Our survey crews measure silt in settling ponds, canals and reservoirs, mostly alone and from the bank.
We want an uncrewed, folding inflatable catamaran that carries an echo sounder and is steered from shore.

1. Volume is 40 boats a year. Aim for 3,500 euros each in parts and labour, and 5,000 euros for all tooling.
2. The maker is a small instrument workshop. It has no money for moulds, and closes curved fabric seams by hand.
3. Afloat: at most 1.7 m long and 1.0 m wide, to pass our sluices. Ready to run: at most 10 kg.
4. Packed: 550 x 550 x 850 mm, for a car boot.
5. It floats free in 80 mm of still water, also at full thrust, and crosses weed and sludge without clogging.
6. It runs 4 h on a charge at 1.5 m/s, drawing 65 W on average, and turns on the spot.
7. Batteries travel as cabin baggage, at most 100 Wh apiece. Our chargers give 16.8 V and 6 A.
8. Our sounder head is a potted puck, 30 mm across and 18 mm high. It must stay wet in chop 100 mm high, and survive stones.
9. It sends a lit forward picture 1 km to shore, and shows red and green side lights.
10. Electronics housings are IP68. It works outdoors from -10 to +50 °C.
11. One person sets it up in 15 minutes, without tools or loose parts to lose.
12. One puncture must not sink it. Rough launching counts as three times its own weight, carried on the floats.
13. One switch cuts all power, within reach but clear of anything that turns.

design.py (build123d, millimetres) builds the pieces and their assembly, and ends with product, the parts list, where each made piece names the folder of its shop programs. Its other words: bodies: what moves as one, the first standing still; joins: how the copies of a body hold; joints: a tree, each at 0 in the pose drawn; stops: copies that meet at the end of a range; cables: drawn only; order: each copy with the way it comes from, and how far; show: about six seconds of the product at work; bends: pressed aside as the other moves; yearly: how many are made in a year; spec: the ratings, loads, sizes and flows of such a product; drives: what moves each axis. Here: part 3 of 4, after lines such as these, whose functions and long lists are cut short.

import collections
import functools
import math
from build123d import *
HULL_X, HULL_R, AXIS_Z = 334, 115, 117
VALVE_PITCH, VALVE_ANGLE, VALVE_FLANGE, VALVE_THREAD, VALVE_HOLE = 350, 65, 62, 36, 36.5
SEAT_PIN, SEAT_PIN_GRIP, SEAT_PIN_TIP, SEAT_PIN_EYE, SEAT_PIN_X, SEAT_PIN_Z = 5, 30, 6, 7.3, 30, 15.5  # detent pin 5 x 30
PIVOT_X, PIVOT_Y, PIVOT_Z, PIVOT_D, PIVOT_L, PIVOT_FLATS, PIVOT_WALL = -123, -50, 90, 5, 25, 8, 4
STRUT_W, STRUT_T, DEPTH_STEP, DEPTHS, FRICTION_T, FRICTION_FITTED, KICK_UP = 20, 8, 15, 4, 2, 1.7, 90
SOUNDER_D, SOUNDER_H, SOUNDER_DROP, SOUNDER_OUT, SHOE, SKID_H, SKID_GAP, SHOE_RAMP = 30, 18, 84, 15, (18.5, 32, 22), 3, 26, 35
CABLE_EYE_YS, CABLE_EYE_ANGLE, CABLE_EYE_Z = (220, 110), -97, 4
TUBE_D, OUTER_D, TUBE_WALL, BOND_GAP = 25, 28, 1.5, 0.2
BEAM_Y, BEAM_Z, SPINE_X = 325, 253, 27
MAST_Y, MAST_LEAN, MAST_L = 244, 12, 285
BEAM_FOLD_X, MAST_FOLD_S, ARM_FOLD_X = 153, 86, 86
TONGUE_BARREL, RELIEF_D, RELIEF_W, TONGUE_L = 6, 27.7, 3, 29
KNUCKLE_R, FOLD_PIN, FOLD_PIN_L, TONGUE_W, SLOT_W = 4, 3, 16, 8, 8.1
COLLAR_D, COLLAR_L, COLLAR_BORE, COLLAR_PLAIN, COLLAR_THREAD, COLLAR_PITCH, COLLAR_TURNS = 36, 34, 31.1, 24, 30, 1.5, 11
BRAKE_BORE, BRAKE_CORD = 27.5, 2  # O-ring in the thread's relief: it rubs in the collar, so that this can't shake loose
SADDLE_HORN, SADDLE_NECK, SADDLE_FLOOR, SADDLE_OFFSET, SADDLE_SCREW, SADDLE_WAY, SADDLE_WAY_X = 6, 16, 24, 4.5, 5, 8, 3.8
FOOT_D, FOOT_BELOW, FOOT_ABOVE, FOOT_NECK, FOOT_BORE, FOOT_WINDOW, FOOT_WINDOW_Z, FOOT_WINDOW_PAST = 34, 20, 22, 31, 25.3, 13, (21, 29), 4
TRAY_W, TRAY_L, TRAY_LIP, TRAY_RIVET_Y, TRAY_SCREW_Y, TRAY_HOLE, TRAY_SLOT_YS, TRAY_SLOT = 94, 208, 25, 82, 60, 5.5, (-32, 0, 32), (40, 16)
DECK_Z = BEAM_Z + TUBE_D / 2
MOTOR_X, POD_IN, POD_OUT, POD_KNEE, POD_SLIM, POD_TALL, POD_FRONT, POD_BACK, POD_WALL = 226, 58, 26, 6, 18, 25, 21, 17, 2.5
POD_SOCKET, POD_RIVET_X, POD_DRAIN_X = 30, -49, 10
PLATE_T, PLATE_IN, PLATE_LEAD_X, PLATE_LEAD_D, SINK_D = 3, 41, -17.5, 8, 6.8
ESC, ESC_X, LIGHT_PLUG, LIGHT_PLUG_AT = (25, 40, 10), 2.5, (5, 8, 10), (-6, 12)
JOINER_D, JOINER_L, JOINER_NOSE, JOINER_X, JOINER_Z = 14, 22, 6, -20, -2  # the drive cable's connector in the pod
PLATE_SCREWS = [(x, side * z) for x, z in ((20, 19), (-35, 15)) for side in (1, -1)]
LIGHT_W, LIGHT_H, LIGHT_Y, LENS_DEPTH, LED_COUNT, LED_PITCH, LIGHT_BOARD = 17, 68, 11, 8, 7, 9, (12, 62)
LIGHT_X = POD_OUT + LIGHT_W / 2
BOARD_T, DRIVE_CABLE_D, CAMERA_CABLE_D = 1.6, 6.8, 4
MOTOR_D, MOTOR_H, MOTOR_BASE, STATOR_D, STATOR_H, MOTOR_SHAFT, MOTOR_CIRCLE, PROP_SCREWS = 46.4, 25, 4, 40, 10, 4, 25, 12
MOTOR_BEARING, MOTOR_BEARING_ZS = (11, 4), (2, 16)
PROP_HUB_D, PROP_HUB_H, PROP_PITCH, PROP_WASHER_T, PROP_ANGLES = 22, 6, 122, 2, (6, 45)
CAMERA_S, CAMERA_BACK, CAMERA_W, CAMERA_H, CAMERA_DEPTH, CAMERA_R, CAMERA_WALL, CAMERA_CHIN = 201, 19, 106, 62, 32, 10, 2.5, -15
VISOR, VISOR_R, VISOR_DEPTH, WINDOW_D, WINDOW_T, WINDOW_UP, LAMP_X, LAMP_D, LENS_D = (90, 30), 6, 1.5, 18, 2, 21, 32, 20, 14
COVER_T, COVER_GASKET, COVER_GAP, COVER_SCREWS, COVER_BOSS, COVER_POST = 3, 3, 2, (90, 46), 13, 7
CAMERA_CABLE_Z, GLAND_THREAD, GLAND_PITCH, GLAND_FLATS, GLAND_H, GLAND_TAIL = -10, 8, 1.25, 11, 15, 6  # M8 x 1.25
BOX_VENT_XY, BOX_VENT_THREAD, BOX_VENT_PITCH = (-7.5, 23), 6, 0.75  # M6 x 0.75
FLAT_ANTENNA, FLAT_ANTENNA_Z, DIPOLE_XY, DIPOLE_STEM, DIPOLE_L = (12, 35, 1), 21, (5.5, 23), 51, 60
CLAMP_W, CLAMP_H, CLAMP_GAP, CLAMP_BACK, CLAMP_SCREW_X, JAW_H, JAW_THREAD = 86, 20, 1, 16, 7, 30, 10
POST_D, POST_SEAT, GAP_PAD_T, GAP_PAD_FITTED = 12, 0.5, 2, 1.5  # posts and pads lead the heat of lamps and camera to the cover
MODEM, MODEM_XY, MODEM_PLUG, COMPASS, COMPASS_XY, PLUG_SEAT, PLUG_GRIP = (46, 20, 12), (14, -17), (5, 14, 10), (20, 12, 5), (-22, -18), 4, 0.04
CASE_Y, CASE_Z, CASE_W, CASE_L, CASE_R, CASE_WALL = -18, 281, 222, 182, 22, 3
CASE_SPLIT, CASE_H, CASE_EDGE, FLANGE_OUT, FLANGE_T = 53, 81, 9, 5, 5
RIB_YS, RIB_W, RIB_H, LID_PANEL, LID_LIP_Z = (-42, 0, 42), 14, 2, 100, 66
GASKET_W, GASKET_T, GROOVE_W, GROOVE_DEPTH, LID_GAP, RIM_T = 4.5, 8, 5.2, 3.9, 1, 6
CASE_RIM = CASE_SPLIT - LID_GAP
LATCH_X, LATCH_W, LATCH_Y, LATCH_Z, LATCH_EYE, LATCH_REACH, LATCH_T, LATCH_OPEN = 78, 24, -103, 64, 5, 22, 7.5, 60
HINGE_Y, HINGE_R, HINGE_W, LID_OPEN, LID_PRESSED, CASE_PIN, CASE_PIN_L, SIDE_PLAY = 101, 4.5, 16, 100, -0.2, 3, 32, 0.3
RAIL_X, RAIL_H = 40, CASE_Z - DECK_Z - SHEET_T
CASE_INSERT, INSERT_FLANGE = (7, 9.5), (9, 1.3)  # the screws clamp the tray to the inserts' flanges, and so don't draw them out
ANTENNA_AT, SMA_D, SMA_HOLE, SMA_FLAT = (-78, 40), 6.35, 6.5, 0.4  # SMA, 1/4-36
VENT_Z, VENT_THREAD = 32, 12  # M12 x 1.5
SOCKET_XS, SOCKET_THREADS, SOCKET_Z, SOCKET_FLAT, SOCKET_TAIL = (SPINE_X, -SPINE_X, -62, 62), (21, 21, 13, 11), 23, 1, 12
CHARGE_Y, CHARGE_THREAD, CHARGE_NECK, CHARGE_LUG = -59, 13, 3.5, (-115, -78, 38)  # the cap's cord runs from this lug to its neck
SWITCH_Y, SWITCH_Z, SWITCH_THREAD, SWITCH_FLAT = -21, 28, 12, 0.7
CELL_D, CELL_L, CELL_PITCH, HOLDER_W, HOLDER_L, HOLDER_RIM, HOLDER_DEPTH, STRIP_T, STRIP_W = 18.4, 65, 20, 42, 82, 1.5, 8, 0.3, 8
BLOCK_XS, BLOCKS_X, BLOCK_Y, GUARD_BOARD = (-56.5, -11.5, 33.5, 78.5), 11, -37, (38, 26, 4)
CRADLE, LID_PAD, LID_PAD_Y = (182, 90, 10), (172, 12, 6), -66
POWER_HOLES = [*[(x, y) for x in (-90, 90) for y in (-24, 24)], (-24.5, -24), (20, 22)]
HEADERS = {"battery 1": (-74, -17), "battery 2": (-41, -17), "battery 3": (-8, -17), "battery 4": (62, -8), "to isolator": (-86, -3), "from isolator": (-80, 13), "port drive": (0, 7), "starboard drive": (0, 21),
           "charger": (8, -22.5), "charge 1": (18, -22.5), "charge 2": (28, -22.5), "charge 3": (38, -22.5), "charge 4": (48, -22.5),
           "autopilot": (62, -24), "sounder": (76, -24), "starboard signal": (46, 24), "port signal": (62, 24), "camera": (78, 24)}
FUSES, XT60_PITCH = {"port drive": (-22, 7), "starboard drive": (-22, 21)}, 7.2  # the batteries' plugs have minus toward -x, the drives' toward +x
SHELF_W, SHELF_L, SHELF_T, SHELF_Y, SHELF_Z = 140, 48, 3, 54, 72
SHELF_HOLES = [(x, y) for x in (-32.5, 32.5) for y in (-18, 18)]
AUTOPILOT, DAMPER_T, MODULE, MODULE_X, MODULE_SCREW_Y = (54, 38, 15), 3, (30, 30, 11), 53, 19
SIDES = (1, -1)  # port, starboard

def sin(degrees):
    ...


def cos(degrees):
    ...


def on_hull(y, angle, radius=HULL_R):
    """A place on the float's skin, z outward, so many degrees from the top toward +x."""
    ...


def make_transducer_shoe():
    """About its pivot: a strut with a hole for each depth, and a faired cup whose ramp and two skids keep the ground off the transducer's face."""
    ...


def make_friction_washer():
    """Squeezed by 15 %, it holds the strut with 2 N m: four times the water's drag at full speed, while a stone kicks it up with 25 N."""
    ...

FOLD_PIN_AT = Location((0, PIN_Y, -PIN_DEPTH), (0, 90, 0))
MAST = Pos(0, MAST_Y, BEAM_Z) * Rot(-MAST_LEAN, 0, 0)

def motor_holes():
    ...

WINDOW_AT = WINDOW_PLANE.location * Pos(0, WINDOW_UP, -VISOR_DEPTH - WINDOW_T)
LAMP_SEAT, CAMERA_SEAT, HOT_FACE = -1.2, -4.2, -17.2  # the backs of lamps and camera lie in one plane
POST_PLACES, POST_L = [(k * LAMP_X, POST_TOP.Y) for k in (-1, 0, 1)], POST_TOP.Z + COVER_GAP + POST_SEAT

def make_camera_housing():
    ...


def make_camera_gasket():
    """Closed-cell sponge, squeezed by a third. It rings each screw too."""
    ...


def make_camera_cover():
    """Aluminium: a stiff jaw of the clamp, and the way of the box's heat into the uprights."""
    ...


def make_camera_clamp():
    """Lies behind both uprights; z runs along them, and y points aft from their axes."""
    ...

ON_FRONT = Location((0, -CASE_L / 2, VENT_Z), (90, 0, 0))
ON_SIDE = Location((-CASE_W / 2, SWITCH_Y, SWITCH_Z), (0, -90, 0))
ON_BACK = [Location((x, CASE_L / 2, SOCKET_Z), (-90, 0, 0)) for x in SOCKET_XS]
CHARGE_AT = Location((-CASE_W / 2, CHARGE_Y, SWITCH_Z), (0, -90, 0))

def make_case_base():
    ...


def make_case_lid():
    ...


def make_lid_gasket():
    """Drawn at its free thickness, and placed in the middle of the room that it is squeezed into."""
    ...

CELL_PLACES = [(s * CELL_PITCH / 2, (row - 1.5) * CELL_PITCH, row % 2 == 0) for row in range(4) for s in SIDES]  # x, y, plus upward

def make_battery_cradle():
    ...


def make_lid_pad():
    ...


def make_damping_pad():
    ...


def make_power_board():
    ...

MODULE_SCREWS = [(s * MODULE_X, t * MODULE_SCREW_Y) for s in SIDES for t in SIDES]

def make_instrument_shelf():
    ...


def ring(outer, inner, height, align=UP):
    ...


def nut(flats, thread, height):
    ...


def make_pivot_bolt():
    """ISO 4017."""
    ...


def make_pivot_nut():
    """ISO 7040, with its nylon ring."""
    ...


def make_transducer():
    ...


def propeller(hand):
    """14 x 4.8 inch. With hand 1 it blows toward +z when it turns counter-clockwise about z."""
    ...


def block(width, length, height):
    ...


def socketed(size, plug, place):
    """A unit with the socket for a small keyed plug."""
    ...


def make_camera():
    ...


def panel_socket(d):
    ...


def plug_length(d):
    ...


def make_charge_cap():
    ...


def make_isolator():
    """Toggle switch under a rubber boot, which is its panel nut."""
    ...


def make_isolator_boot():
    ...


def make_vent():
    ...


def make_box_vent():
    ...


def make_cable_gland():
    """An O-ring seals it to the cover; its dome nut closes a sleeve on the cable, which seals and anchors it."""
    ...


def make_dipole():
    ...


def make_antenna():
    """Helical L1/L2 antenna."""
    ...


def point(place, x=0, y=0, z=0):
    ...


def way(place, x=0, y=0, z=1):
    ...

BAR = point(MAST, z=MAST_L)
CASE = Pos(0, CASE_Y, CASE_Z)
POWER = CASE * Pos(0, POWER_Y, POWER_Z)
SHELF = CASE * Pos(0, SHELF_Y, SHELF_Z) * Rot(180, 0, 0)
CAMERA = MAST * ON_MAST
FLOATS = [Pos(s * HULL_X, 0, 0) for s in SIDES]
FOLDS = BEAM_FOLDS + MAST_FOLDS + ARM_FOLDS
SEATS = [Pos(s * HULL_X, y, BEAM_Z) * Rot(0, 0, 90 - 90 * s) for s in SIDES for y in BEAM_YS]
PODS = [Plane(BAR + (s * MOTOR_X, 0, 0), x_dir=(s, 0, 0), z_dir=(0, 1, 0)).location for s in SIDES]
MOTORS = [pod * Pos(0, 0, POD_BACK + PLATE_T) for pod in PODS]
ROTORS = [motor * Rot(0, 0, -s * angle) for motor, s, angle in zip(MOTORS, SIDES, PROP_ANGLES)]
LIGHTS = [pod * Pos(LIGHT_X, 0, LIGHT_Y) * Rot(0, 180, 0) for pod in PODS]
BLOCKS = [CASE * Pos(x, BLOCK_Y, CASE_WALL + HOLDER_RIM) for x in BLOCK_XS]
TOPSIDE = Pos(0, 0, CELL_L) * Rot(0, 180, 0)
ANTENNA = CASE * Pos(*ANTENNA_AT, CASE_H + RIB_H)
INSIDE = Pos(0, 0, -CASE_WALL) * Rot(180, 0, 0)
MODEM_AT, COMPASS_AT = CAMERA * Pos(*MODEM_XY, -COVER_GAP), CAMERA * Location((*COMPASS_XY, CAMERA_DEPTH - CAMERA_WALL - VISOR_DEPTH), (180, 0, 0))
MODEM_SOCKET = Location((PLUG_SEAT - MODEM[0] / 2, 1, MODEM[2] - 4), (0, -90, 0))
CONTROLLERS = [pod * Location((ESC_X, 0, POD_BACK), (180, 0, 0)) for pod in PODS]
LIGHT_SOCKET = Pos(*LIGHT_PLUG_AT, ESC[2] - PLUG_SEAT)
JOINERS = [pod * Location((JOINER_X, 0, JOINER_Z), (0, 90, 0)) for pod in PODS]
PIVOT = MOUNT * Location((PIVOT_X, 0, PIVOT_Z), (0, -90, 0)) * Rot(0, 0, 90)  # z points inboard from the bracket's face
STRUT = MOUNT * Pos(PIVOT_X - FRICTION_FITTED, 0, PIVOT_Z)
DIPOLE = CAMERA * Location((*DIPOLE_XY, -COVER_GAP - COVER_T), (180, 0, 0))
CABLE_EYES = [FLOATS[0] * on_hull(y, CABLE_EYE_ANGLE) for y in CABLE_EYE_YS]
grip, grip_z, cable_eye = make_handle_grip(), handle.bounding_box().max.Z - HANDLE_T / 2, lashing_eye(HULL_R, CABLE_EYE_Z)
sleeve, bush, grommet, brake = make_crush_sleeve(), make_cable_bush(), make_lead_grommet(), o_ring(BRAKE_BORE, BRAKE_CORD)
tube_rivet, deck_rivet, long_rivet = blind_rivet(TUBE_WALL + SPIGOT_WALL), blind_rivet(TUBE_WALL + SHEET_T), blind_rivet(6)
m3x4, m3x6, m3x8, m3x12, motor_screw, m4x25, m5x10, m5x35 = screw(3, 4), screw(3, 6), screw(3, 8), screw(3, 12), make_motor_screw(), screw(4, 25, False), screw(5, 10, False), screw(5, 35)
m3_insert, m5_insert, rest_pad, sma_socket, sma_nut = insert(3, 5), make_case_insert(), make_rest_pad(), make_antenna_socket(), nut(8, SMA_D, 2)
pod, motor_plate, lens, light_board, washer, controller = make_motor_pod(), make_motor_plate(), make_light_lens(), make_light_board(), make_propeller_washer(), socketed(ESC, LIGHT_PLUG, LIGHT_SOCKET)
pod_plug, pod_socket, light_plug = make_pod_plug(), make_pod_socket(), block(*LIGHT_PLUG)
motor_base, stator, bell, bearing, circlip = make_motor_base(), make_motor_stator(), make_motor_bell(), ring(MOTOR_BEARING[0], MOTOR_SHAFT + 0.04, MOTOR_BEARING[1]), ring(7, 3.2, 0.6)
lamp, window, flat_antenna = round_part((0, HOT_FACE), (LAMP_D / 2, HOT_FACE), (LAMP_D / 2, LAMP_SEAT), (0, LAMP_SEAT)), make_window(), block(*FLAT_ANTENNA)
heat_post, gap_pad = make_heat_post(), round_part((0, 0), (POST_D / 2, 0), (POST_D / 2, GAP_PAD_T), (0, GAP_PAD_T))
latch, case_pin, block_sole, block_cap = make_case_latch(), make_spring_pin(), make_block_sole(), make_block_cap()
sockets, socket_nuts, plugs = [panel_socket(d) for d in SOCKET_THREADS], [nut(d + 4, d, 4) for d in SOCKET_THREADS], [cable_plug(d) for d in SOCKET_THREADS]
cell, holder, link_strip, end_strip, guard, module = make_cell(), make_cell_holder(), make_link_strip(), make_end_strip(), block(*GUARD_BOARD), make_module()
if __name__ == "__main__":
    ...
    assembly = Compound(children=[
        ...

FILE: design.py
        PIVOT * Location((0, 0, -PIVOT_WALL), (180, 0, 0)) * make_pivot_bolt(),  # Pivot bolt-1
        PIVOT * make_friction_washer(),  # Friction washer-1
        STRUT * make_transducer_shoe(),  # Transducer shoe-1
        PIVOT * Pos(0, 0, FRICTION_FITTED + STRUT_T) * ring(3 * PIVOT_D, PIVOT_D + 0.3, 1),  # Pivot washer-1
        PIVOT * Pos(0, 0, FRICTION_FITTED + STRUT_T + 1) * make_pivot_nut(),  # Pivot nut-1
        STRUT * Pos(-SOUNDER_OUT, 0, -SOUNDER_DROP) * make_transducer(),  # Echo sounder transducer-1
        *[at * cable_eye for at in CABLE_EYES],  # Cable eye

        *[at * pod for at in PODS],  # Motor pod
        *[at * Pos(POD_RIVET_X, 0, POD_BACK) * long_rivet for at in PODS],  # Pod rivet
        *[at * Pos(x, y, POD_BACK) * m3_insert for at in PODS for x, y in PLATE_SCREWS],  # Pod insert
        *[at * Pos(0, 0, POD_BACK) * motor_plate for at in PODS],  # Motor plate
        *[at * Pos(PLATE_LEAD_X, 0, POD_BACK) * grommet for at in PODS],  # Lead grommet
        *[at * Pos(x, y, 0) * m3x8 for at in MOTORS for x, y in PLATE_SCREWS],  # Plate screw, thread lock
        *[at * Location((x, y, POD_BACK), (180, 0, 0)) * motor_screw for at in PODS for x, y in motor_holes()],  # Motor screw, thread lock
        *[at * controller for at in CONTROLLERS],  # Speed controller
        *[at * LIGHT_SOCKET * light_plug for at in CONTROLLERS],  # Light plug
        *[at * pod_plug for at in JOINERS],  # Pod plug
        *[at * pod_socket for at in JOINERS],  # Pod socket
        *[at * motor_base for at in MOTORS],  # Motor base
        *[at * stator for at in MOTORS],  # Motor stator
        *[at * Pos(0, 0, z) * bearing for at in MOTORS for z in MOTOR_BEARING_ZS],  # Motor bearing
        *[at * bell for at in ROTORS],  # Motor bell
        *[at * Pos(0, 0, 1.35) * circlip for at in ROTORS],  # Motor circlip
        ROTORS[0] * Pos(0, 0, MOTOR_H) * propeller(1),  # Port propeller-1
        ROTORS[1] * Pos(0, 0, MOTOR_H) * propeller(-1),  # Starboard propeller-1
        *[at * Pos(0, 0, MOTOR_H + PROP_HUB_H) * washer for at in ROTORS],  # Propeller washer
        *[at * Pos(s * PROP_SCREWS / 2, 0, MOTOR_H + PROP_HUB_H + PROP_WASHER_T) * m3x12 for at in ROTORS for s in SIDES],  # Propeller screw, thread lock
        LIGHTS[0] * light_board,  # Red light board-1
        LIGHTS[1] * light_board,  # Green light board-1
        LIGHTS[0] * lens,  # Red lens-1
        LIGHTS[1] * lens,  # Green lens-1

        CAMERA * make_camera_housing(),  # Camera housing-1
        CAMERA * WINDOW_AT * window,  # Camera window-1
        *[CAMERA * WINDOW_AT * Pos(s * LAMP_X, 0, 0) * window for s in SIDES],  # Lamp window
        CAMERA * WINDOW_AT * make_camera(),  # Camera-1
        *[CAMERA * WINDOW_AT * Pos(s * LAMP_X, 0, 0) * lamp for s in SIDES],  # Head lamp
        *[CAMERA * Location((s * (CAMERA_W / 2 - CAMERA_WALL), 0, FLAT_ANTENNA_Z), (0, -s * 90, 0)) * flat_antenna for s in SIDES],  # Radio antenna
        MODEM_AT * socketed(MODEM, MODEM_PLUG, MODEM_SOCKET),  # Radio modem-1
        MODEM_AT * MODEM_SOCKET * block(*MODEM_PLUG),  # Modem plug-1
        COMPASS_AT * block(*COMPASS),  # Compass-1
        *[CAMERA * Pos(x, y, -COVER_GAP - POST_SEAT) * heat_post for x, y in POST_PLACES],  # Heat post
        *[CAMERA * WINDOW_AT * Pos(x, 0, HOT_FACE - GAP_PAD_FITTED) * gap_pad for x, _ in POST_PLACES],  # Thermal pad
        CAMERA * Pos(0, 0, -COVER_GAP) * make_camera_gasket(),  # Camera gasket-1
        CAMERA * make_camera_cover(),  # Camera cover-1
        CAMERA * Pos(-SPINE_X, CAMERA_CABLE_Z, -COVER_GAP) * make_cable_gland(),  # Cable gland-1
        CAMERA * Location((*BOX_VENT_XY, -COVER_GAP - COVER_T), (180, 0, 0)) * make_box_vent(),  # Camera vent-1
        DIPOLE * Pos(0, 0, -COVER_T - 2) * sma_socket,  # Dipole socket-1
        DIPOLE * sma_nut,  # Dipole nut-1
        DIPOLE * Pos(0, 0, 4) * make_dipole(),  # Radio dipole-1
        *[CAMERA * Location((s * COVER_SCREWS[0] / 2, t * COVER_SCREWS[1] / 2, -COVER_GAP), (180, 0, 0)) * m3_insert for s in SIDES for t in SIDES],  # Cover insert
        *[CAMERA * Location((s * COVER_SCREWS[0] / 2, t * COVER_SCREWS[1] / 2, -COVER_GAP - COVER_T), (180, 0, 0)) * m3x8 for s in SIDES for t in SIDES],  # Cover screw
        MAST * Pos(0, 0, CAMERA_S) * make_camera_clamp(),  # Camera clamp-1
        *[MAST * Location((s * CLAMP_SCREW_X, CLAMP_BACK, CAMERA_S), (-90, 0, 0)) * m4x25 for s in SIDES],  # Clamp screw, thread lock

        CASE * make_case_base(),  # Case base-1

        CASE * make_case_lid(),  # Case lid-1
        CASE * Pos(0, 0, (CASE_RIM - GROOVE_DEPTH + CASE_SPLIT - GASKET_T) / 2) * make_lid_gasket(),  # Lid gasket-1
        *[CASE * Pos(s * LATCH_X, LATCH_Y, LATCH_Z) * latch for s in SIDES],  # Case latch
        *[CASE * Location((s * LATCH_X - CASE_PIN_L / 2, LATCH_Y, LATCH_Z), (0, 90, 0)) * case_pin for s in SIDES],  # Latch pin
        *[CASE * Location((s * LATCH_X - CASE_PIN_L / 2, HINGE_Y, CASE_SPLIT), (0, 90, 0)) * case_pin for s in SIDES],  # Hinge pin
        *[CASE * Location((0, s * TRAY_SCREW_Y, -RAIL_H), (180, 0, 0)) * m5_insert for s in SIDES],  # Case insert
        *[Location((0, CASE_Y + s * TRAY_SCREW_Y, DECK_Z), (180, 0, 0)) * m5x10 for s in SIDES],  # Case screw, thread lock
        CASE * ON_FRONT * make_vent(),  # Membrane vent-1
        CASE * ON_FRONT * INSIDE * nut(16, VENT_THREAD, 3),  # Vent nut-1
        CASE * ON_SIDE * make_isolator(),  # Isolator switch-1
        CASE * ON_SIDE * make_isolator_boot(),  # Isolator boot-1
        CASE * ON_BACK[0] * sockets[0],  # Port drive socket-1
        CASE * ON_BACK[0] * INSIDE * socket_nuts[0],  # Port drive socket nut-1
        CASE * ON_BACK[0] * plugs[0],  # Port drive plug-1
        CASE * ON_BACK[1] * sockets[1],  # Starboard drive socket-1
        CASE * ON_BACK[1] * INSIDE * socket_nuts[1],  # Starboard drive socket nut-1
        CASE * ON_BACK[1] * plugs[1],  # Starboard drive plug-1
        CASE * ON_BACK[2] * sockets[2],  # Camera socket-1
        CASE * ON_BACK[2] * INSIDE * socket_nuts[2],  # Camera socket nut-1
        CASE * ON_BACK[2] * plugs[2],  # Camera plug-1
        CASE * ON_BACK[3] * sockets[3],  # Transducer socket-1
        CASE * ON_BACK[3] * INSIDE * socket_nuts[3],  # Transducer socket nut-1
        CASE * ON_BACK[3] * plugs[3],  # Transducer plug-1
        CASE * CHARGE_AT * panel_socket(CHARGE_THREAD),  # Charge socket-1
        CASE * CHARGE_AT * INSIDE * nut(CHARGE_THREAD + 4, CHARGE_THREAD, 4),  # Charge socket nut-1
        CASE * CHARGE_AT * make_charge_cap(),  # Charge socket cap-1
        ANTENNA * Pos(0, 0, -RIB_H - CASE_WALL - 2) * sma_socket,  # Antenna socket-1
        ANTENNA * sma_nut,  # Antenna nut-1
        ANTENNA * Pos(0, 0, 2) * make_antenna(),  # GNSS antenna-1
        CASE * Pos(0, BLOCK_Y, CASE_WALL) * make_battery_cradle(),  # Battery cradle-1
        CASE * Pos(BLOCKS_X, LID_PAD_Y, CASE_H - CASE_WALL - LID_PAD[2]) * make_lid_pad(),  # Lid pad-1
        *[at * end * holder for at in BLOCKS for end in (Pos(), TOPSIDE)],  # Cell holder
        *[at * Pos(x, y) * (Pos() if upward else TOPSIDE) * cell for at in BLOCKS for x, y, upward in CELL_PLACES],  # Battery cell 3.6 V 3 Ah
        *[at * Pos(0, y, z) * link_strip for at in BLOCKS for y, z in ((-CELL_PITCH, -STRIP_T), (CELL_PITCH, -STRIP_T), (0, CELL_L))],  # Link strip
        *[at * Pos(0, s * 1.5 * CELL_PITCH, CELL_L) * end_strip for at in BLOCKS for s in SIDES],  # End strip
        *[at * Pos(0, 0, CELL_L + HOLDER_RIM) * guard for at in BLOCKS],  # Battery protection board
        *[at * Pos(0, 0, -HOLDER_RIM) * block_sole for at in BLOCKS],  # Block sole
        *[at * Pos(0, 0, CELL_L + HOLDER_RIM) * block_cap for at in BLOCKS],  # Block cap
        *[POWER * Pos(x, y) * m3_insert for x, y in POWER_HOLES],  # Board insert
        POWER * make_power_board(),  # Power board-1
        *[POWER * Pos(x, y, BOARD_T) * m3x6 for x, y in POWER_HOLES],  # Board screw
        *[SHELF * Pos(x, y) * m3_insert for x, y in SHELF_HOLES],  # Shelf insert
        SHELF * make_instrument_shelf(),  # Instrument shelf-1
        *[SHELF * Pos(x, y, SHELF_T) * m3x8 for x, y in SHELF_HOLES],  # Shelf screw
        SHELF * Pos(0, 0, SHELF_T) * make_damping_pad(),  # Damping pad-1
        SHELF * Pos(0, 0, SHELF_T + DAMPER_T) * block(*AUTOPILOT),  # Autopilot-1
        SHELF * Pos(MODULE_X, 0, SHELF_T) * module,  # Echo sounder module-1
        SHELF * Pos(-MODULE_X, 0, SHELF_T) * module,  # GNSS receiver-1
        *[SHELF * Pos(x, y, SHELF_T + 2) * m3x6 for x, y in MODULE_SCREWS],  # Module screw
    ])


# ================================================================ cables
def cable(d, finish, *legs, radius=None):
    """A cable through corner points, each corner rounded; a leg is a body and its points."""
    path = [(body, Vector(p)) for body, *points in legs for p in points]
    steps = [b - a for (_, a), (_, b) in zip(path, path[1:])]
    leads = [0, *[(radius or 3.3 * d) * math.tan(math.radians(a.get_angle(b)) / 2) for a, b in zip(steps, steps[1:])], 0]
    through = []
    for k, step in enumerate(steps):
        room, ahead = min(1, step.length / max(leads[k] + leads[k + 1], 1e-6)), step.normalized()
        for (body, corner), along in ((path[k], leads[k] * room), (path[k + 1], -leads[k + 1] * room)):
            spot = corner + ahead * along
            if not through or (spot - Vector(through[-1][1])).length > 0.4 * d:
                through.append([body, list(spot), list(ahead)])
    through[-1] = [path[-1][0], list(path[-1][1]), list(steps[-1].normalized())]
    return {"d": d, "finish": finish, "through": through}


def on(place, *points):
    return [point(place, *p) for p in points]


def header(name, rise=0, x=0):
    return point(POWER, HEADERS[name][0] + x, HEADERS[name][1], BOARD_T + rise)


NAMES = ("port", "starboard")
CAMERA_SIDE = -SPINE_X - (DRIVE_CABLE_D + CAMERA_CABLE_D) / 2 - 0.1


def drive_cable(k):
    """Each fold draws 14 mm of it and bends it at R20. A sag between the spines serves the mast; for the arm, its connector slides into the tube on the controller's looped leads."""
    s, plug, end = SIDES[k], CASE * ON_BACK[k], plug_length(SOCKET_THREADS[k])
    x, way_x = s * SPINE_X, s * (SPINE_X + SADDLE_WAY_X)
    return cable(DRIVE_CABLE_D, "black silicone",
                 ("frame", *on(plug, (0, 0, end), (0, 0, end + 12)), (s * 5, 166, DECK_Z), (x, MAST_Y - 39, BEAM_Z + FOOT_WINDOW_Z[0] + 1), *on(MAST, (x, 0, FOOT_WINDOW_Z[0] + 1.5), (x, 0, MAST_FOLD_S - 20))),
                 ("mast", *on(MAST, (x, 0, MAST_FOLD_S + 20), (x, 0, 145), (x, 7.3, 170), (x, 7.3, 205), (way_x, 0, MAST_L - 50), (way_x, 0, MAST_L + 4.4), (s * (SPINE_X + 26), 0, MAST_L + 4.4)), BAR + (s * (ARM_FOLD_X - 14), 0, 0)),
                 (f"{NAMES[k]} arm", BAR + (s * (ARM_FOLD_X + 20), 0, 0), *on(JOINERS[k], (0, 0, -JOINER_L - 25), (0, 0, -JOINER_L))), radius=3 * DRIVE_CABLE_D)


def camera_cable():
    """Its sheath ends behind the gland."""
    plug, level, end = CASE * ON_BACK[2], FOOT_WINDOW_Z[1], plug_length(SOCKET_THREADS[2])
    return cable(CAMERA_CABLE_D, "black rubber",
                 ("frame", *on(plug, (0, 0, end), (0, 0, end + 20)), (-72, 165, 272), (-SPINE_X - 2, MAST_Y - 39, BEAM_Z + level - 1), *on(MAST, (-SPINE_X - 2, -14, level - 3), (CAMERA_SIDE, -1, level + 1), (CAMERA_SIDE, -1, MAST_FOLD_S - 20))),
                 ("mast", *on(MAST, (CAMERA_SIDE, -1, MAST_FOLD_S + 20), (CAMERA_SIDE, -1, 158), (-SPINE_X, 1.6, 174), (-SPINE_X, 1.6, CAMERA_S + CAMERA_CABLE_Z)), point(CAMERA, -SPINE_X, CAMERA_CABLE_Z, GLAND_H - COVER_GAP)),
                 radius=3.1 * CAMERA_CABLE_D)


def transducer_cable():
    """From the case through a drip loop, wound along the rear beam, and forward through two eyes on the float's inboard side; its last bight gives for the strut's swing and depth."""
    plug = CASE * ON_BACK[3]
    loop = [(SOCKET_XS[3], 136, CASE_Z + SOCKET_Z), (62, 144, 262), (84, 148, 252), (84, 152, 222), (56, 156, 222), (54, 162, 256), (48, 290, 272), (62, 322, 272), (95, 325, 286), (120, 326, 274)]
    wraps = [(132, 23), (135, 23), (138, 23), (141, 23), (144, 23), (147, 23), (151, 23), (155, 23), (159, 23), (163, 23), (168, 23), (174, 22),
             (184, 20), (196, 19), (208, 19), (220, 19), (232, 19), (244, 19), (256, 19), (268, 21)]  # x and radius at each sixth of a turn
    turns = [(x, BEAM_Y + r * sin(60 * k + 60), BEAM_Z + r * cos(60 * k + 60)) for k, (x, r) in enumerate(wraps)]
    side = [point(FLOATS[0] * on_hull(y, angle, HULL_R + 5)) for y, angle in ((346, -36), (342, -52), (330, -68), (312, -86), (280, CABLE_EYE_ANGLE))]
    eyes = [spot for at in CABLE_EYES for spot in on(at, (0, 12, CABLE_EYE_Z), (0, -12, CABLE_EYE_Z))]
    bight = on(STRUT, (-2, 120, 20), (-10, 80, 40), (-SOUNDER_OUT, 45, 25))
    down = on(STRUT, (-SOUNDER_OUT, 24, -18), (-SOUNDER_OUT, 0, -42), (-SOUNDER_OUT, 0, SOUNDER_H - SOUNDER_DROP))
    return cable(3.5, "black rubber", ("frame", point(plug, z=plug_length(SOCKET_THREADS[3])), *loop, *turns[:1]), ("port float", *turns[1:], *side, *eyes, *bight), ("transducer", *down))


def lanyard(k):
    """A loop of cord through a seat pin's eye and the seat's lug: it pulls the pin, and keeps it."""
    bights = [[(-40, 0, 0), (-46, -16, -5), (-20, -21, -6), (12, -14, -2), (14, 0, 0)],
              [(-40, 0, 0), (-44, 20, -5), (10, 60, -42), (30, 36, -28), (18, 0, 0)],
              [(-12, 0, 0), (-8, -20, -6), (10, -26, -32), (48, -34, -39), (82, -24, -26), (60, -12, 0), (40, 0, 0)],
              [(-12, 0, 0), (-8, -18, -3), (22, -22, -7), (30, -26, -32), (44, -30, -32), (46, -12, 12), (54, 0, 10), (36, 0, 0)]]
    eye = point(SEATS[k], SEAT_PIN_X, 0, SEAT_PIN_Z + SEAT_PIN_EYE)
    return cable(2.2, "#d8e03c cord", (f"{NAMES[k // 2]} float", eye, *[eye + p for p in bights[k]], eye + (1, 0, 0)), radius=10)


def charge_cord():
    """From the case's lug to a noose round the charging cap's neck, in which the cap turns."""
    (x, y, z), r, level = CHARGE_LUG, CHARGE_NECK + 1.7, 15.7
    return cable(2.2, "#d8e03c cord", ("frame", *on(CASE, (x, y + 6, z), (x, y - 12, z), (x - 3, y - 16, z - 24)),
                                       *on(CASE * CHARGE_AT, (-24, -r, level), (r, -r, level), (r, r, level), (-r, r, level), (-r, 1.1 - r, level))), radius=r)


def pod_cables(k):
    """Supply, throttle and light leads are looped, so that the motor plate lifts 40 mm and their plugs can be parted."""
    body, pod, side, tail = f"{NAMES[k]} arm", PODS[k], ESC_X - ESC[0] / 2, JOINER_X + JOINER_L
    level, plug = POD_BACK - ESC[2] / 2, CONTROLLERS[k] * LIGHT_SOCKET
    phases = [cable(2, "black rubber", (body, *on(pod, (PLATE_LEAD_X - 0.5, y, POD_BACK + PLATE_T + MOTOR_BASE + 1), (PLATE_LEAD_X - 0.5, y, level), (side, y, level)))) for y in (-2, 0, 2)]
    supply = [cable(2.8, colour, (body, *on(pod, (tail, s * 2, JOINER_Z), (15, s * 2, JOINER_Z), (15, s * 17, -14), (-20, s * 17, -14), (-20, s * 14, level), (side, s * 14, level))))
              for s, colour in zip(SIDES, ("red rubber", "black rubber"))]
    throttle = cable(1.8, "white rubber", (body, *on(pod, (tail, 0, JOINER_Z - 3), (9, 0, JOINER_Z - 3), (9, 0, -17), (-16.5, 9.5, -17), (-16.5, 9.5, level), (side, 9.5, level))))
    lights = [cable(1.2, colour, (body, *on(plug, (0, -s, LIGHT_PLUG[2]), (0, -s, LIGHT_PLUG[2] + 6)),
                                  *on(pod, (19, s - 11, -5), (19, s * LED_PITCH / 2, LIGHT_Y + 2.5), (LIGHT_X - 4, s * LED_PITCH / 2, LIGHT_Y + 2.5), (LIGHT_X, s * LED_PITCH / 2, LIGHT_Y))))
              for s, colour in zip(SIDES, ("red rubber", "black rubber"))]
    return [*phases, *supply, throttle, *lights]


def camera_box_cables():
    """Each lead has a bight, so that the housing comes forward and its plug can be pulled."""
    modem, top, wall, gland = MODEM_XY[1] + MODEM[1] / 2, MODEM[2] - COVER_GAP, CAMERA_W / 2 - CAMERA_WALL - FLAT_ANTENNA[2], GLAND_H - COVER_GAP

    def to_back(colour, start, bight, x):
        return cable(1.6, colour, ("mast", *on(CAMERA, (start, modem, 4), (start, -1, 4), (bight, -1, 4), (bight, 21, 5), (x, 21, 5)), point(CAMERA * WINDOW_AT, x, 0, HOT_FACE)))

    return [to_back("red rubber", 34, 20, LAMP_X - 8), to_back("red rubber", -4, -18, 8 - LAMP_X), to_back("grey rubber", 2, 14, 8),
            cable(2, "grey rubber", ("mast", *on(CAMERA, (-SPINE_X, CAMERA_CABLE_Z, gland), (-SPINE_X, CAMERA_CABLE_Z, gland + 6), (-19, -16, gland + 6), (-19, -16, 6)), point(MODEM_AT * MODEM_SOCKET, z=MODEM_PLUG[2]))),
            cable(1.6, "grey rubber", ("mast", point(MODEM_AT * MODEM_SOCKET, 0, -4, MODEM_PLUG[2]), *on(CAMERA, (-34, -22, 6), (-34, -22, 18), (COMPASS_XY[0], -21, 18)), point(COMPASS_AT, z=COMPASS[2]))),
            cable(1.1, "grey rubber", ("mast", *on(CAMERA, (26, -20, top), (26, -20, FLAT_ANTENNA_Z), (42, -10, FLAT_ANTENNA_Z), (wall, -10, FLAT_ANTENNA_Z)))),
            cable(1.1, "grey rubber", ("mast", *on(CAMERA, (0, -10, top), (0, -10, 16), (-14, -5, 22), (-42, -10, 24), (-wall, -10, FLAT_ANTENNA_Z)))),
            cable(1.1, "grey rubber", ("mast", *on(CAMERA, (10, modem, 7), (10, 18, 7), (*DIPOLE_XY, 8), (*DIPOLE_XY, 5 - COVER_GAP))))]


POLES = ((XT60_PITCH / 2, "red rubber"), (-XT60_PITCH / 2, "black rubber"))


def block_cables(k):
    at, top, edge, name, charge = BLOCKS[k], CELL_L + HOLDER_RIM + 0.6, GUARD_BOARD[1] / 2, f"battery {k + 1}", f"charge {k + 1}"
    ends = [cable(2, colour, ("frame", *on(at, (10, s * 1.5 * CELL_PITCH, CELL_L + STRIP_T), (10, s * 24, top), (10, s * edge, top)))) for s, colour in zip(SIDES, ("black rubber", "red rubber"))]
    taps = [cable(1, "white rubber", ("frame", *on(at, (0, s * CELL_PITCH, 0), (0, s * CELL_PITCH, top), (0, s * edge, top)))) for s in SIDES]
    taps.append(cable(1, "white rubber", ("frame", *on(at, (-4, -edge, CELL_L + STRIP_T), (-4, -20, top - 0.6), (-12, -20, top), (-12, -edge, top)))))

    def out(d, colour, x, *ends):
        return cable(d, colour, ("frame", *on(at, (x, edge, top + 1.6), (x, HOLDER_L / 2 + 12, top + 1.6)), *ends))

    return [*ends, *taps, *[out(2.8, colour, x - 6.4, header(name, 38, x), header(name, 0, x)) for x, colour in POLES], out(3, "yellow rubber", 5, header(charge, 28), header(charge))]


def case_cables():
    def lead(d, colour, name, rise, *points, x=0, lid=()):
        return cable(d, colour, ("frame", header(name, 0, x), header(name, rise, x), *on(CASE, *points)), ("lid", *on(CASE, *lid)))

    tail, cup, level, inside = CASE_L / 2 - SOCKET_TAIL, SOCKET_Z + 7, SHELF_Z - SHELF_T - 7, SOCKET_TAIL - CASE_W / 2
    port, starboard, camera, sounder = SOCKET_XS
    inner, outer, behind = MODULE_X - MODULE[0] / 2, MODULE_X + MODULE[0] / 2, SHELF_Y + AUTOPILOT[1] / 2
    return [lead(4.6, "red rubber", "to isolator", 16, (-89, 10, SWITCH_Z - 3), (-89, SWITCH_Y + 15, SWITCH_Z - 3)),
            lead(4.6, "red rubber", "from isolator", 22, (-97, 30, SWITCH_Z + 3), (-97, SWITCH_Y + 15, SWITCH_Z + 3)),
            lead(3, "yellow rubber", "charger", 24, (-14, 8.5, 30), (-30, 8.5, 9), (-84, 8.5, 9), (-84, -30, 9), (-84, CHARGE_Y, SWITCH_Z), (inside, CHARGE_Y, SWITCH_Z)),
            *[lead(2.8, colour, f"{name} drive", 35, (socket - x, tail + 1, 46), (socket - x, tail + 1, cup - 1), x=-x) for name, socket in zip(NAMES, SOCKET_XS) for x, colour in POLES],
            lead(1.8, "white rubber", "port signal", 13, (port + 1, tail - 10, SOCKET_Z), (port + 1, tail, SOCKET_Z)),
            lead(1.8, "white rubber", "starboard signal", 12, (14, tail - 6, 19), (starboard + 10, tail - 7, 19), (starboard, tail - 7, SOCKET_Z - 2), (starboard, tail, SOCKET_Z - 2)),
            lead(2.6, "grey rubber", "camera", 30, (50, tail + 5.5, 42), (camera, tail + 5.5, 42), (camera, tail + 1.5, SOCKET_Z + 3.5)),
            # Two of the leads to the lid run along the hinge, and twist as it opens; the other two go straight up beside it, and bend
            lead(3, "grey rubber", "autopilot", 26, (94, 44, 38), (94, tail - 2, 42), lid=[(50, tail + 4, 50), (14, tail + 4, level - 4), (14, behind, level - 4)]),
            lead(2.2, "red rubber", "sounder", 20, (100, 40, 34), (100, tail - 4, 38), lid=[(100, tail - 4, level), (82, SHELF_Y - 6, level), (outer, SHELF_Y - 6, level)]),
            cable(2.5, "black rubber", ("frame", *on(CASE, (sounder, tail, SOCKET_Z), (sounder, tail - 12, SOCKET_Z + 2), (86, tail - 14, 34), (86, tail + 2, 40))),
                  ("lid", *on(CASE, (86, tail + 2, level), (84, SHELF_Y + 6, level), (outer, SHELF_Y + 6, level)))),
            cable(1.8, "grey rubber", ("frame", *on(CASE, (camera, tail, SOCKET_Z), (camera, tail - 9, SOCKET_Z), (-78, tail - 9, 40), (-78, tail + 3, 48))),
                  ("lid", *on(CASE, (-40, tail + 4, 52), (-14, tail + 4, level - 4), (-14, behind, level - 4)))),
            *[cable(2.5, "grey rubber", ("lid", *on(CASE, (s * AUTOPILOT[0] / 2, SHELF_Y, level), (s * inner, SHELF_Y, level)))) for s in SIDES],
            cable(1.8, "#b08050 rubber", ("lid", *on(CASE, (-outer, SHELF_Y + 6, level), (ANTENNA_AT[0], SHELF_Y + 6, level), (*ANTENNA_AT, level), (*ANTENNA_AT, CASE_H - CASE_WALL - 5))))]


# ================================================================ product
def copies(name, *numbers):
    return [f"{name}-{n}" for n in numbers]


def run(name, first, last):
    return copies(name, *range(first, last + 1))


def share(name, each, k):
    """The copies that belong to the k-th of several like groups."""
    return run(name, k * each + 1, (k + 1) * each)


def made(folder, material, finish, **more):
    return {"folder": folder, "material": material, "finish": finish, **more}


def bought(name, material, finish, grams, **more):
    return {"bought": name, "material": material, "finish": finish, "grams": grams, **more}


def thread(male, d, pitch, start, end, x=0, y=0):
    return {"male": male, "d": d, "pitch": pitch, "from": [x, y, start], "to": [x, y, end]}


def stainless(name):
    return {"bought": name, "material": "stainless steel A4", "finish": "stainless steel"}


def put(names, direction=None, travel=None):
    step = {"put": [names] if isinstance(names, str) else names}
    return step if direction is None else {**step, "from": list(Vector(direction)), "travel": travel}


def group(name, *steps):
    return {"group": name, "steps": list(steps)}


ALLOY, TUBING, SHEET, NYLON = "aluminium 6061-T6", "aluminium 6063-T6", "aluminium 5052-H32", "PA12"
ORANGE, BLACK, SEALED, ANODISED, PATCH_GREY = "#f4641e fabric", "#23262a plastic", "#23262a paint", "#2b2e31 anodised aluminium", "#3c4046 fabric"
MOTOR = "brushless outrunner motor 4010, 580 KV, 14.4 V, 22 A, shaft 4, sensorless"
VALVE, ISOLATOR = "push valve for inflatable boats, 36 mm, with nut and cap", "sealed toggle isolator switch 40 A 24 V DC with boot"
JOINER = "sealed in-line connector 14 mm, keyed, 2 pins 30 A and 2 pins 2 A, IP67"
SOCKETS = {"Port drive": "4 pins 30 A", "Starboard drive": "5 pins 30 A", "Camera": "6 pins 5 A", "Transducer": "3 pins 3 A"}
GLANDS = {21: "4.5 to 7", 13: "4 to 6.5", 11: "3 to 4"}  # the cables that each size of plug seals on
RING_PATCH = "glue-on D-ring patch for inflatable boats, 70 x 30, soft PVC, ring 18 mm"
VENT, SMA = "PTFE membrane vent M12 x 1.5 with nut, IP68", "SMA bulkhead socket with O-ring and nut, IP68"
SMA_SOCKET = bought(SMA, "stainless steel 303", "stainless steel", 4, threads=[thread(True, SMA_D, 0.706, 2, 14)])
SMA_NUT = bought(SMA, "stainless steel 303", "stainless steel", 0.5, threads=[thread(False, SMA_D, 0.706, 0, 2)])
TUBE_RIVET = bought("sealed blind rivet 4 x 9.5, dome, aluminium, grip 3 to 5", "aluminium AlMg3.5", "aluminium", 0.7, set=True)
LONG_RIVET = bought("sealed blind rivet 4 x 11, dome, aluminium, grip 5 to 6.5", "aluminium AlMg3.5", "aluminium", 0.8, set=True)
SPRING_PIN = bought(f"slotted spring pin ISO 8752 {CASE_PIN} x {CASE_PIN_L}, stainless", "stainless spring steel 301", "stainless steel", 1.06, flexible=True)
TONGUE_THREAD = [thread(True, COLLAR_THREAD, COLLAR_PITCH, TONGUE_BARREL + RELIEF_W, TONGUE_L)]
CELL = "Battery cell 3.6 V 3 Ah"

PIECES = {
    "Middle beam": made("middle_beam", TUBING, ANODISED), "Outer beam": made("outer_beam", TUBING, ANODISED), "Spine": made("spine", TUBING, ANODISED),
    "Port upright": made("port_upright", TUBING, ANODISED), "Starboard upright": made("starboard_upright", TUBING, ANODISED),
    "Motor bar": made("motor_bar", TUBING, ANODISED), "Motor arm": made("motor_arm", TUBING, ANODISED),
    "Tube saddle": made("tube_saddle", ALLOY, ANODISED, threads=[thread(False, SADDLE_SCREW, 0.8, -TUBE_D / 2, -SADDLE_FLOOR, -SADDLE_OFFSET)]),
    "Mast foot": made("mast_foot", ALLOY, ANODISED), "Fold fork": made("fold_fork", ALLOY, ANODISED),
    "Beam tongue": made("beam_tongue", ALLOY, ANODISED, threads=TONGUE_THREAD), "Mast tongue": made("mast_tongue", ALLOY, ANODISED, threads=TONGUE_THREAD),
    "Lock collar": made("lock_collar", ALLOY, "#30352e anodised aluminium", threads=[thread(False, COLLAR_THREAD, COLLAR_PITCH, COLLAR_PLAIN, COLLAR_L)]),
    "Friction ring": {"bought": f"ORING {BRAKE_BORE}x{BRAKE_CORD}", "material": "rubber EPDM"},
    "Crush sleeve": made("crush_sleeve", ALLOY, ANODISED), "Cable bush": made("cable_bush", NYLON, BLACK),
    "Slat": made("slat", SHEET, ANODISED), "Case tray": made("case_tray", SHEET, ANODISED),
    "Saddle screw, thread lock": stainless("ISO7380 M5x35"), "Horn screw, thread lock": stainless("ISO7380 M3x4"), "Fold pin": stainless(f"ISO2338 {FOLD_PIN}x{FOLD_PIN_L}"),
    "Mast rest": made("mast_rest", NYLON, BLACK), "Rest pad": bought("self-adhesive EPDM bumper 16 x 8, 70 Shore A", "rubber EPDM", "black rubber", 1.3), "Rest rivet": LONG_RIVET,
    "Saddle rivet": TUBE_RIVET, "Deck rivet": TUBE_RIVET, "Fork rivet": TUBE_RIVET, "Tongue rivet": TUBE_RIVET, "Beam rivet": TUBE_RIVET, "Foot rivet": LONG_RIVET, "Pod rivet": LONG_RIVET,
    # The fabric is polyester coated with PVC. It is cut by knife, never by the beam, and is welded with hot air or bonded with polyurethane adhesive.
    "Port body panel": made("port_body_panel", "fabric", ORANGE), "Starboard body panel": made("starboard_body_panel", "fabric", ORANGE),
    "Bow top": made("bow_top", "fabric", ORANGE), "Port bow gore": made("port_bow_gore", "fabric", ORANGE), "Starboard bow gore": made("starboard_bow_gore", "fabric", ORANGE),
    "Stern outer gore": made("stern_outer_gore", "fabric", ORANGE), "Stern inner gore": made("stern_inner_gore", "fabric", ORANGE),
    "Seam bead": bought("soft PVC welding cord 2 mm, 756 long", "soft PVC", "#f4641e plastic", 2.7, flexible=True),
    "Back strip": made("back_strip", "fabric", ORANGE), "Bow cap": made("bow_cap", "fabric", ORANGE), "Stern cap": made("stern_cap", "fabric", ORANGE),
    "Bulkhead": made("bulkhead", "fabric", ORANGE), "Keel strip": made("keel_strip", "fabric", ORANGE), "Handle patch": made("handle_patch", "fabric", ORANGE),
    "Seat patch": made("seat_patch", "fabric", PATCH_GREY), "Label patch": made("label_patch", "fabric", "#c9ccd2 fabric"), "Handle": made("handle", "fabric", "#23262a fabric"),
    "Air valve": bought(VALVE, "PA6", BLACK, 32, threads=[thread(True, VALVE_THREAD, 3, -2, -22)]), "Valve nut": bought(VALVE, "PA6", BLACK, 10, threads=[thread(False, VALVE_THREAD, 3, -4, -16)]),
    "Ring pad": bought(RING_PATCH, "PVC", "#f4641e plastic", 4.5), "D ring": bought(RING_PATCH, "acetal (POM)", BLACK, 0.5),
    "Bow eye": bought("glue-on lashing eye 18 mm, soft PVC", "PVC", "#40241c plastic", 1.2), "Cable eye": bought("glue-on cable eye 18 mm, soft PVC", "PVC", BLACK, 1.3),
    "Handle grip": bought("padded grip sleeve for 25 mm webbing, 82 long", "foam rubber EPDM", "black rubber", 8),
    "Beam seat": made("beam_seat", NYLON, BLACK), "Seat pin": bought("detent pin 5 x 30 with ring, stainless, 12 kN double shear", "stainless steel 304", "stainless steel", 7),
    "Transducer patch": made("transducer_patch", "fabric", ORANGE), "Transducer bracket": made("transducer_bracket", NYLON, BLACK), "Friction washer": made("friction_washer", "rubber EPDM", "black rubber"),
    "Pivot bolt": stainless(f"ISO4017 M{PIVOT_D}x{PIVOT_L}"), "Pivot nut": stainless(f"ISO7040 M{PIVOT_D}"), "Pivot washer": bought("large washer ISO7093 M5, 15 x 1, stainless", "stainless steel A4", "stainless steel", 1.2),
    "Transducer shoe": made("transducer_shoe", NYLON, BLACK), "Echo sounder transducer": bought("potted echo sounder transducer 700 kHz, 30 x 18", "polyurethane", BLACK, 35),
    "Motor pod": made("motor_pod", NYLON, BLACK), "Motor plate": made("motor_plate", SHEET, ANODISED), "Propeller washer": made("propeller_washer", SHEET, ANODISED),
    "Pod insert": {"bought": "INSERT M3x5"}, "Plate screw, thread lock": stainless("ISO7380 M3x8"), "Motor screw, thread lock": stainless("ISO10642 M3x6"), "Propeller screw, thread lock": stainless("ISO7380 M3x12"),
    "Lead grommet": bought("rubber grommet with one flange for an 8 mm hole, bore 6.2", "rubber EPDM", "black rubber", 0.1),
    "Speed controller": bought("potted brushless speed controller 35 A, 4S, reversing, 40 x 25 x 10, with motor sockets and a 5 V 1 A outlet", "epoxy", "#1f4f9a plastic", 22),
    "Pod plug": bought(JOINER, "PA6", BLACK, 6), "Pod socket": bought(JOINER, "PA6", BLACK, 6), "Light plug": bought("sealed miniature plug, keyed, 2 pins 2 A", "PA6", BLACK, 0.5),
    "Motor base": bought(MOTOR, "aluminium 7075", "black anodised", 14, threads=[thread(False, 3, 0.5, 0, MOTOR_BASE, x, y) for x, y in motor_holes()]),
    "Motor stator": bought(MOTOR, "copper on silicon steel", "copper", 50), "Motor bearing": bought(MOTOR, "stainless steel", "stainless steel", 1.7),
    "Motor bell": bought(MOTOR, "aluminium and steel", "black anodised", 52, threads=[thread(False, 3, 0.5, MOTOR_H, MOTOR_H - 4.5, s * PROP_SCREWS / 2) for s in SIDES]),
    "Motor circlip": bought(MOTOR, "stainless steel", "stainless steel", 0.1),
    "Port propeller": bought("propeller 14 x 4.8 inch, counter-clockwise, carbon-filled nylon", "PA6-CF", BLACK, 26), "Starboard propeller": bought("propeller 14 x 4.8 inch, clockwise, carbon-filled nylon", "PA6-CF", BLACK, 26),
    "Red light board": made("red_light_board", "FR4", "white plastic"), "Green light board": made("green_light_board", "FR4", "white plastic"),
    "Red lens": made("light_lens", "PETG", "clear #ff3a1c plastic"), "Green lens": made("light_lens", "PETG", "clear #3cf0c0 plastic"),
    "Camera housing": made("camera_housing", NYLON, SEALED), "Lamp window": made("window", "acrylic", "clear"),
    "Camera window": made("window", "acrylic", "clear #34364e plastic"),
    # Gaskets and the lid's pad are soft closed-cell EPDM sponge, ASTM D1056 2A1: 35 kPa at their squeeze.
    "Camera gasket": made("camera_gasket", "foam", "black foam"),
    "Cable gland": bought("cable gland M8 x 1.25 with O-ring and strain relief, for cable 3 to 5 mm, IP68", "PA6", BLACK, 2, threads=[thread(True, GLAND_THREAD, GLAND_PITCH, 0, -GLAND_TAIL)]),
    "Camera vent": bought("PTFE membrane vent M6 x 0.75 with O-ring, IP68", "PA6", BLACK, 0.6, threads=[thread(True, BOX_VENT_THREAD, BOX_VENT_PITCH, 0, -5)]),
    "Camera cover": made("camera_cover", ALLOY, ANODISED, threads=[thread(False, 4, 0.7, CLAMP_GAP - CAMERA_BACK, CLAMP_GAP - CAMERA_BACK + JAW_THREAD, s * CLAMP_SCREW_X) for s in SIDES]
                         + [thread(False, GLAND_THREAD, GLAND_PITCH, -COVER_GAP, TUBE_D / 2 - CAMERA_BACK, -SPINE_X, CAMERA_CABLE_Z), thread(False, BOX_VENT_THREAD, BOX_VENT_PITCH, -COVER_GAP, -COVER_GAP - COVER_T, *BOX_VENT_XY)]),
    "Camera clamp": made("camera_clamp", ALLOY, ANODISED), "Heat post": made("heat_post", ALLOY, "aluminium"),
    "Thermal pad": bought("self-adhesive thermal gap pad 12 x 2, 3 W/mK", "silicone", "grey rubber", 0.6), "Modem plug": bought("wire-to-board plug, keyed, 6 pins 2 A", "PA6", "white plastic", 0.6),
    "Compass": bought("three-axis compass module with CAN socket, 9 V 0.2 W", "ABS", BLACK, 3),
    "Camera": bought("video camera 19 x 19 with M12 lens, 9 V 1 W", "ABS", "#181c2c plastic", 9), "Head lamp": bought("white LED lamp module 20 mm, 9 V 1 W", "aluminium", "#fff4d8 plastic", 8),
    "Radio antenna": bought("self-adhesive flat radio antenna 2.4 GHz, 35 x 12", "FR4", BLACK, 1),
    "Radio dipole": bought("sealed T dipole radio antenna 2.4 GHz, 60 long on a 50 mm stem, with SMA plug", "ASA", BLACK, 7, threads=[thread(False, SMA_D, 0.706, 0, 5)]),
    "Radio modem": bought("radio modem 2.4 GHz with video link, antenna diversity and keyed sockets for lamps, camera and three antennas, 9 V 3 W", "aluminium", "grey paint", 24),
    "Cover insert": {"bought": "INSERT M3x5"}, "Cover screw": stainless("ISO7380 M3x8"), "Clamp screw, thread lock": stainless("ISO4762 M4x25"),
    "Case base": made("case_base", NYLON, SEALED), "Case lid": made("case_lid", NYLON, SEALED), "Case latch": made("case_latch", NYLON, BLACK), "Lid gasket": made("lid_gasket", "foam", "black foam"),
    "Latch pin": SPRING_PIN, "Hinge pin": SPRING_PIN, "Case insert": bought("flanged heat-set insert M5 x 9.5, knurl 7, flange 9 x 1.3", "brass", "brass", 1.8, threads=[thread(False, 5, 0.8, 0, -CASE_INSERT[1])]),
    "Case screw, thread lock": stainless("ISO4762 M5x10"),
    "Membrane vent": bought(VENT, "PA6", BLACK, 2, threads=[thread(True, VENT_THREAD, 1.5, 0, -7)]), "Vent nut": bought(VENT, "PA6", BLACK, 0.5, threads=[thread(False, VENT_THREAD, 1.5, 0, 3)]),
    "Isolator switch": bought(ISOLATOR, "PA6", BLACK, 32, threads=[thread(True, SWITCH_THREAD, 0.75, -CASE_WALL, 7)]), "Isolator boot": bought(ISOLATOR, "brass and silicone", "black rubber", 5, threads=[thread(False, SWITCH_THREAD, 0.75, 0, 7)]),

    "Charge socket cap": bought(f"sealing cap for a circular socket {CHARGE_THREAD} mm, with a neck for a cord, IP68", "PA6", BLACK, 2, threads=[thread(False, CHARGE_THREAD, 1, 3, 11)]),
    "Antenna socket": SMA_SOCKET, "Antenna nut": SMA_NUT, "Dipole socket": SMA_SOCKET, "Dipole nut": SMA_NUT,
    "GNSS antenna": bought("helical GNSS antenna L1/L2 with SMA plug", "ASA", BLACK, 20, threads=[thread(False, SMA_D, 0.706, 0, 5)]),
    "Battery cradle": made("battery_cradle", "foam", "dark grey foam"), "Lid pad": made("lid_pad", "foam", "dark grey foam"), "Damping pad": made("damping_pad", "foam", "dark grey foam"),
    "Block sole": made("block_sole", NYLON, BLACK), "Block cap": made("block_cap", NYLON, BLACK),
    "Cell holder": made("cell_holder", NYLON, BLACK), CELL: bought("lithium-ion cell 18650, 3.6 V 3 Ah, 15 A, in a steel can", "nickel-plated steel", "#d06aa8 plastic", 47),
    "Link strip": bought("nickel welding tab 28 x 28 x 0.3", "nickel", "nickel", 2.1), "End strip": bought("nickel welding tab 28 x 8 x 0.3", "nickel", "nickel", 0.6),
    "Battery protection board": bought("4S lithium protection board 20 A with balancer, thermistor, fuse, an ideal diode on its outlet and a separate 16.8 V 6 A charge inlet", "FR4", "green plastic", 10),
    "Power board": made("power_board", "FR4", "green plastic"), "Board insert": {"bought": "INSERT M3x5"}, "Instrument shelf": made("instrument_shelf", SHEET, "aluminium"),
    "Board screw": stainless("ISO7380 M3x6"), "Shelf insert": {"bought": "INSERT M3x5"}, "Shelf screw": stainless("ISO7380 M3x8"), "Module screw": stainless("ISO7380 M3x6"),
    "Autopilot": bought("autopilot with inertial sensors, data logger and CAN port, 5 V 2.5 W", "ABS", "#e07818 plastic", 38),
    "Echo sounder module": bought("echo sounder module 700 kHz, 9 V 1.5 W", "aluminium", "grey paint", 22), "GNSS receiver": bought("GNSS receiver L1/L2, 5 V 0.7 W", "aluminium", "grey paint", 20),
}
PIECES["Instrument shelf"]["threads"] = [thread(False, 3, 0.5, 0, SHELF_T, x, y) for x, y in MODULE_SCREWS]
for (name, pins), d in [*zip(SOCKETS.items(), SOCKET_THREADS), (("Charge", "2 pins 13 A"), CHARGE_THREAD)]:
    kind = f"sealed circular panel socket {d} mm, keyed, {pins}, IP68"
    PIECES[f"{name} socket"] = bought(kind, "PA6", BLACK, d - 8, threads=[thread(True, d, 1, 0, -9), thread(True, d, 1, 3, 11)])
    PIECES[f"{name} socket nut"] = bought(kind, "PA6", BLACK, 1, threads=[thread(False, d, 1, 0, 4)])
    if name in SOCKETS:
        PIECES[f"{name} plug"] = bought(f"sealed circular cable plug {d} mm, keyed, {pins}, for cable {GLANDS[d]} mm, IP68", "PA6", BLACK, d, threads=[thread(False, d, 1, 3, 11)])

TONGUES = run("Beam tongue", 1, 4) + run("Mast tongue", 1, 4)
FORK_HOSTS = ["Middle beam-1", "Middle beam-2"] * 2 + ["Mast foot-1", "Mast foot-2", "Motor bar-1", "Motor bar-1"]
TONGUE_HOSTS = run("Outer beam", 1, 4) + ["Port upright-1", "Starboard upright-1", "Motor arm-1", "Motor arm-2"]
SADDLE_HOSTS = ["Spine-1", "Spine-1", "Spine-2", "Spine-2", "Port upright-1", "Starboard upright-1"]
SWINGS = ["port float"] * 2 + ["starboard float"] * 2 + ["mast"] * 2 + ["port arm", "starboard arm"]
COLLARS = [f"{name} collar" for name in ("port front", "port rear", "starboard front", "starboard rear", "port mast", "starboard mast", "port arm", "starboard arm")]
PANELS, LENSES, LIGHT_BOARDS = ("Port body panel-1", "Starboard body panel-1"), ("Red lens-1", "Green lens-1"), ("Red light board-1", "Green light board-1")
PROPELLERS = ("Port propeller-1", "Starboard propeller-1")
SCREWS = {name: f"{name} screw, thread lock" for name in ("Saddle", "Horn", "Plate", "Motor", "Propeller", "Clamp", "Case")}
COLLAR_OFF = 360 * COLLAR_TURNS


def members(k, **each):
    return [copy for name, count in each.items() for copy in share(name.replace("_", " "), count, k)]


BODIES = {"frame": ["Middle beam-1"], "lid": ["Case lid-1", "Lid pad-1", "Antenna socket-1", "Antenna nut-1", "GNSS antenna-1", *run("Latch pin", 1, 2),
                                              *members(0, Shelf_insert=4, Instrument_shelf=1, Shelf_screw=4, Damping_pad=1, Autopilot=1, Echo_sounder_module=1, GNSS_receiver=1, Module_screw=4)]}
BODIES["mast"] = [*run("Mast tongue", 1, 2), *run("Tongue rivet", 5, 6), "Port upright-1", "Starboard upright-1", "Motor bar-1", *run("Tube saddle", 5, 6), *run("Saddle rivet", 5, 6), *run("Crush sleeve", 5, 6),
                  *run(SCREWS["Saddle"], 5, 6), *run(SCREWS["Horn"], 5, 6), *run("Fold fork", 7, 8), *run("Fold pin", 7, 8), *run("Fork rivet", 7, 8), *run(SCREWS["Clamp"], 1, 2),
                  *members(0, Camera_housing=1, Camera_window=1, Lamp_window=2, Camera=1, Head_lamp=2, Radio_antenna=2, Radio_modem=1, Camera_gasket=1, Camera_cover=1, Cable_gland=1, Cover_insert=4, Cover_screw=4, Camera_clamp=1,
                           Camera_vent=1, Dipole_socket=1, Dipole_nut=1, Radio_dipole=1, Modem_plug=1, Compass=1, Heat_post=3, Thermal_pad=3)]
for k, name in enumerate(NAMES):
    BODIES[f"{name} float"] = [PANELS[k], *members(k, Beam_tongue=2, Tongue_rivet=2, Beam_rivet=2, Outer_beam=2, Bow_top=1, Port_bow_gore=1, Starboard_bow_gore=1, Bow_cap=1, Back_strip=1, Seam_bead=1,
                                                   Stern_outer_gore=2, Stern_inner_gore=2, Stern_cap=1, Bulkhead=1, Keel_strip=1, Seat_patch=2, Handle_patch=1, Handle=1, Handle_grip=1, Air_valve=2, Valve_nut=2,
                                                   Ring_pad=4, D_ring=4, Bow_eye=1, Beam_seat=2, Seat_pin=2)]
    BODIES[f"{name} arm"] = [TONGUES[6 + k], f"Tongue rivet-{7 + k}", LENSES[k], LIGHT_BOARDS[k], *share(SCREWS["Plate"], 4, k), *share(SCREWS["Motor"], 4, k),
                             *members(k, Motor_arm=1, Motor_pod=1, Pod_rivet=1, Pod_insert=4, Motor_plate=1, Lead_grommet=1, Speed_controller=1, Motor_base=1, Motor_stator=1, Motor_bearing=2,
                                      Pod_plug=1, Pod_socket=1, Light_plug=1)]
    BODIES[f"{name} propeller"] = [PROPELLERS[k], *share(SCREWS["Propeller"], 2, k), *members(k, Motor_bell=1, Motor_circlip=1, Propeller_washer=1)]
    BODIES[f"{name} latch"] = [f"Case latch-{k + 1}"]
BODIES["port float"] += members(0, Label_patch=1, Cable_eye=2, Transducer_patch=1, Transducer_bracket=1, Pivot_bolt=1, Friction_washer=1, Pivot_washer=1, Pivot_nut=1)
BODIES["transducer"] = ["Transducer shoe-1", "Echo sounder transducer-1"]
for k, body in enumerate(SWINGS):
    BODIES[body].append(f"Friction ring-{k + 1}")
BODIES.update({name: [f"Lock collar-{k + 1}"] for k, name in enumerate(COLLARS)})


def joint(name, parent, place, axis, kind="hinge", moves=None, **more):
    return {"name": name, "type": kind, "on": parent, "moves": moves or name, "at": list(place), "axis": list(Vector(axis)), **more}


def fold_joint(body, parent, *folds, to=90, **more):
    at = FOLDS[folds[0]]
    return joint(f"{body} fold", parent, point(at * FOLD_PIN_AT), way(at, -1, 0, 0), moves=body, range=[0, to], after={COLLARS[k]: COLLAR_OFF for k in folds},
                 holds_by=[f"Lock collar-{folds[0] + 1}", f"Fold fork-{folds[0] + 1}"], **more)
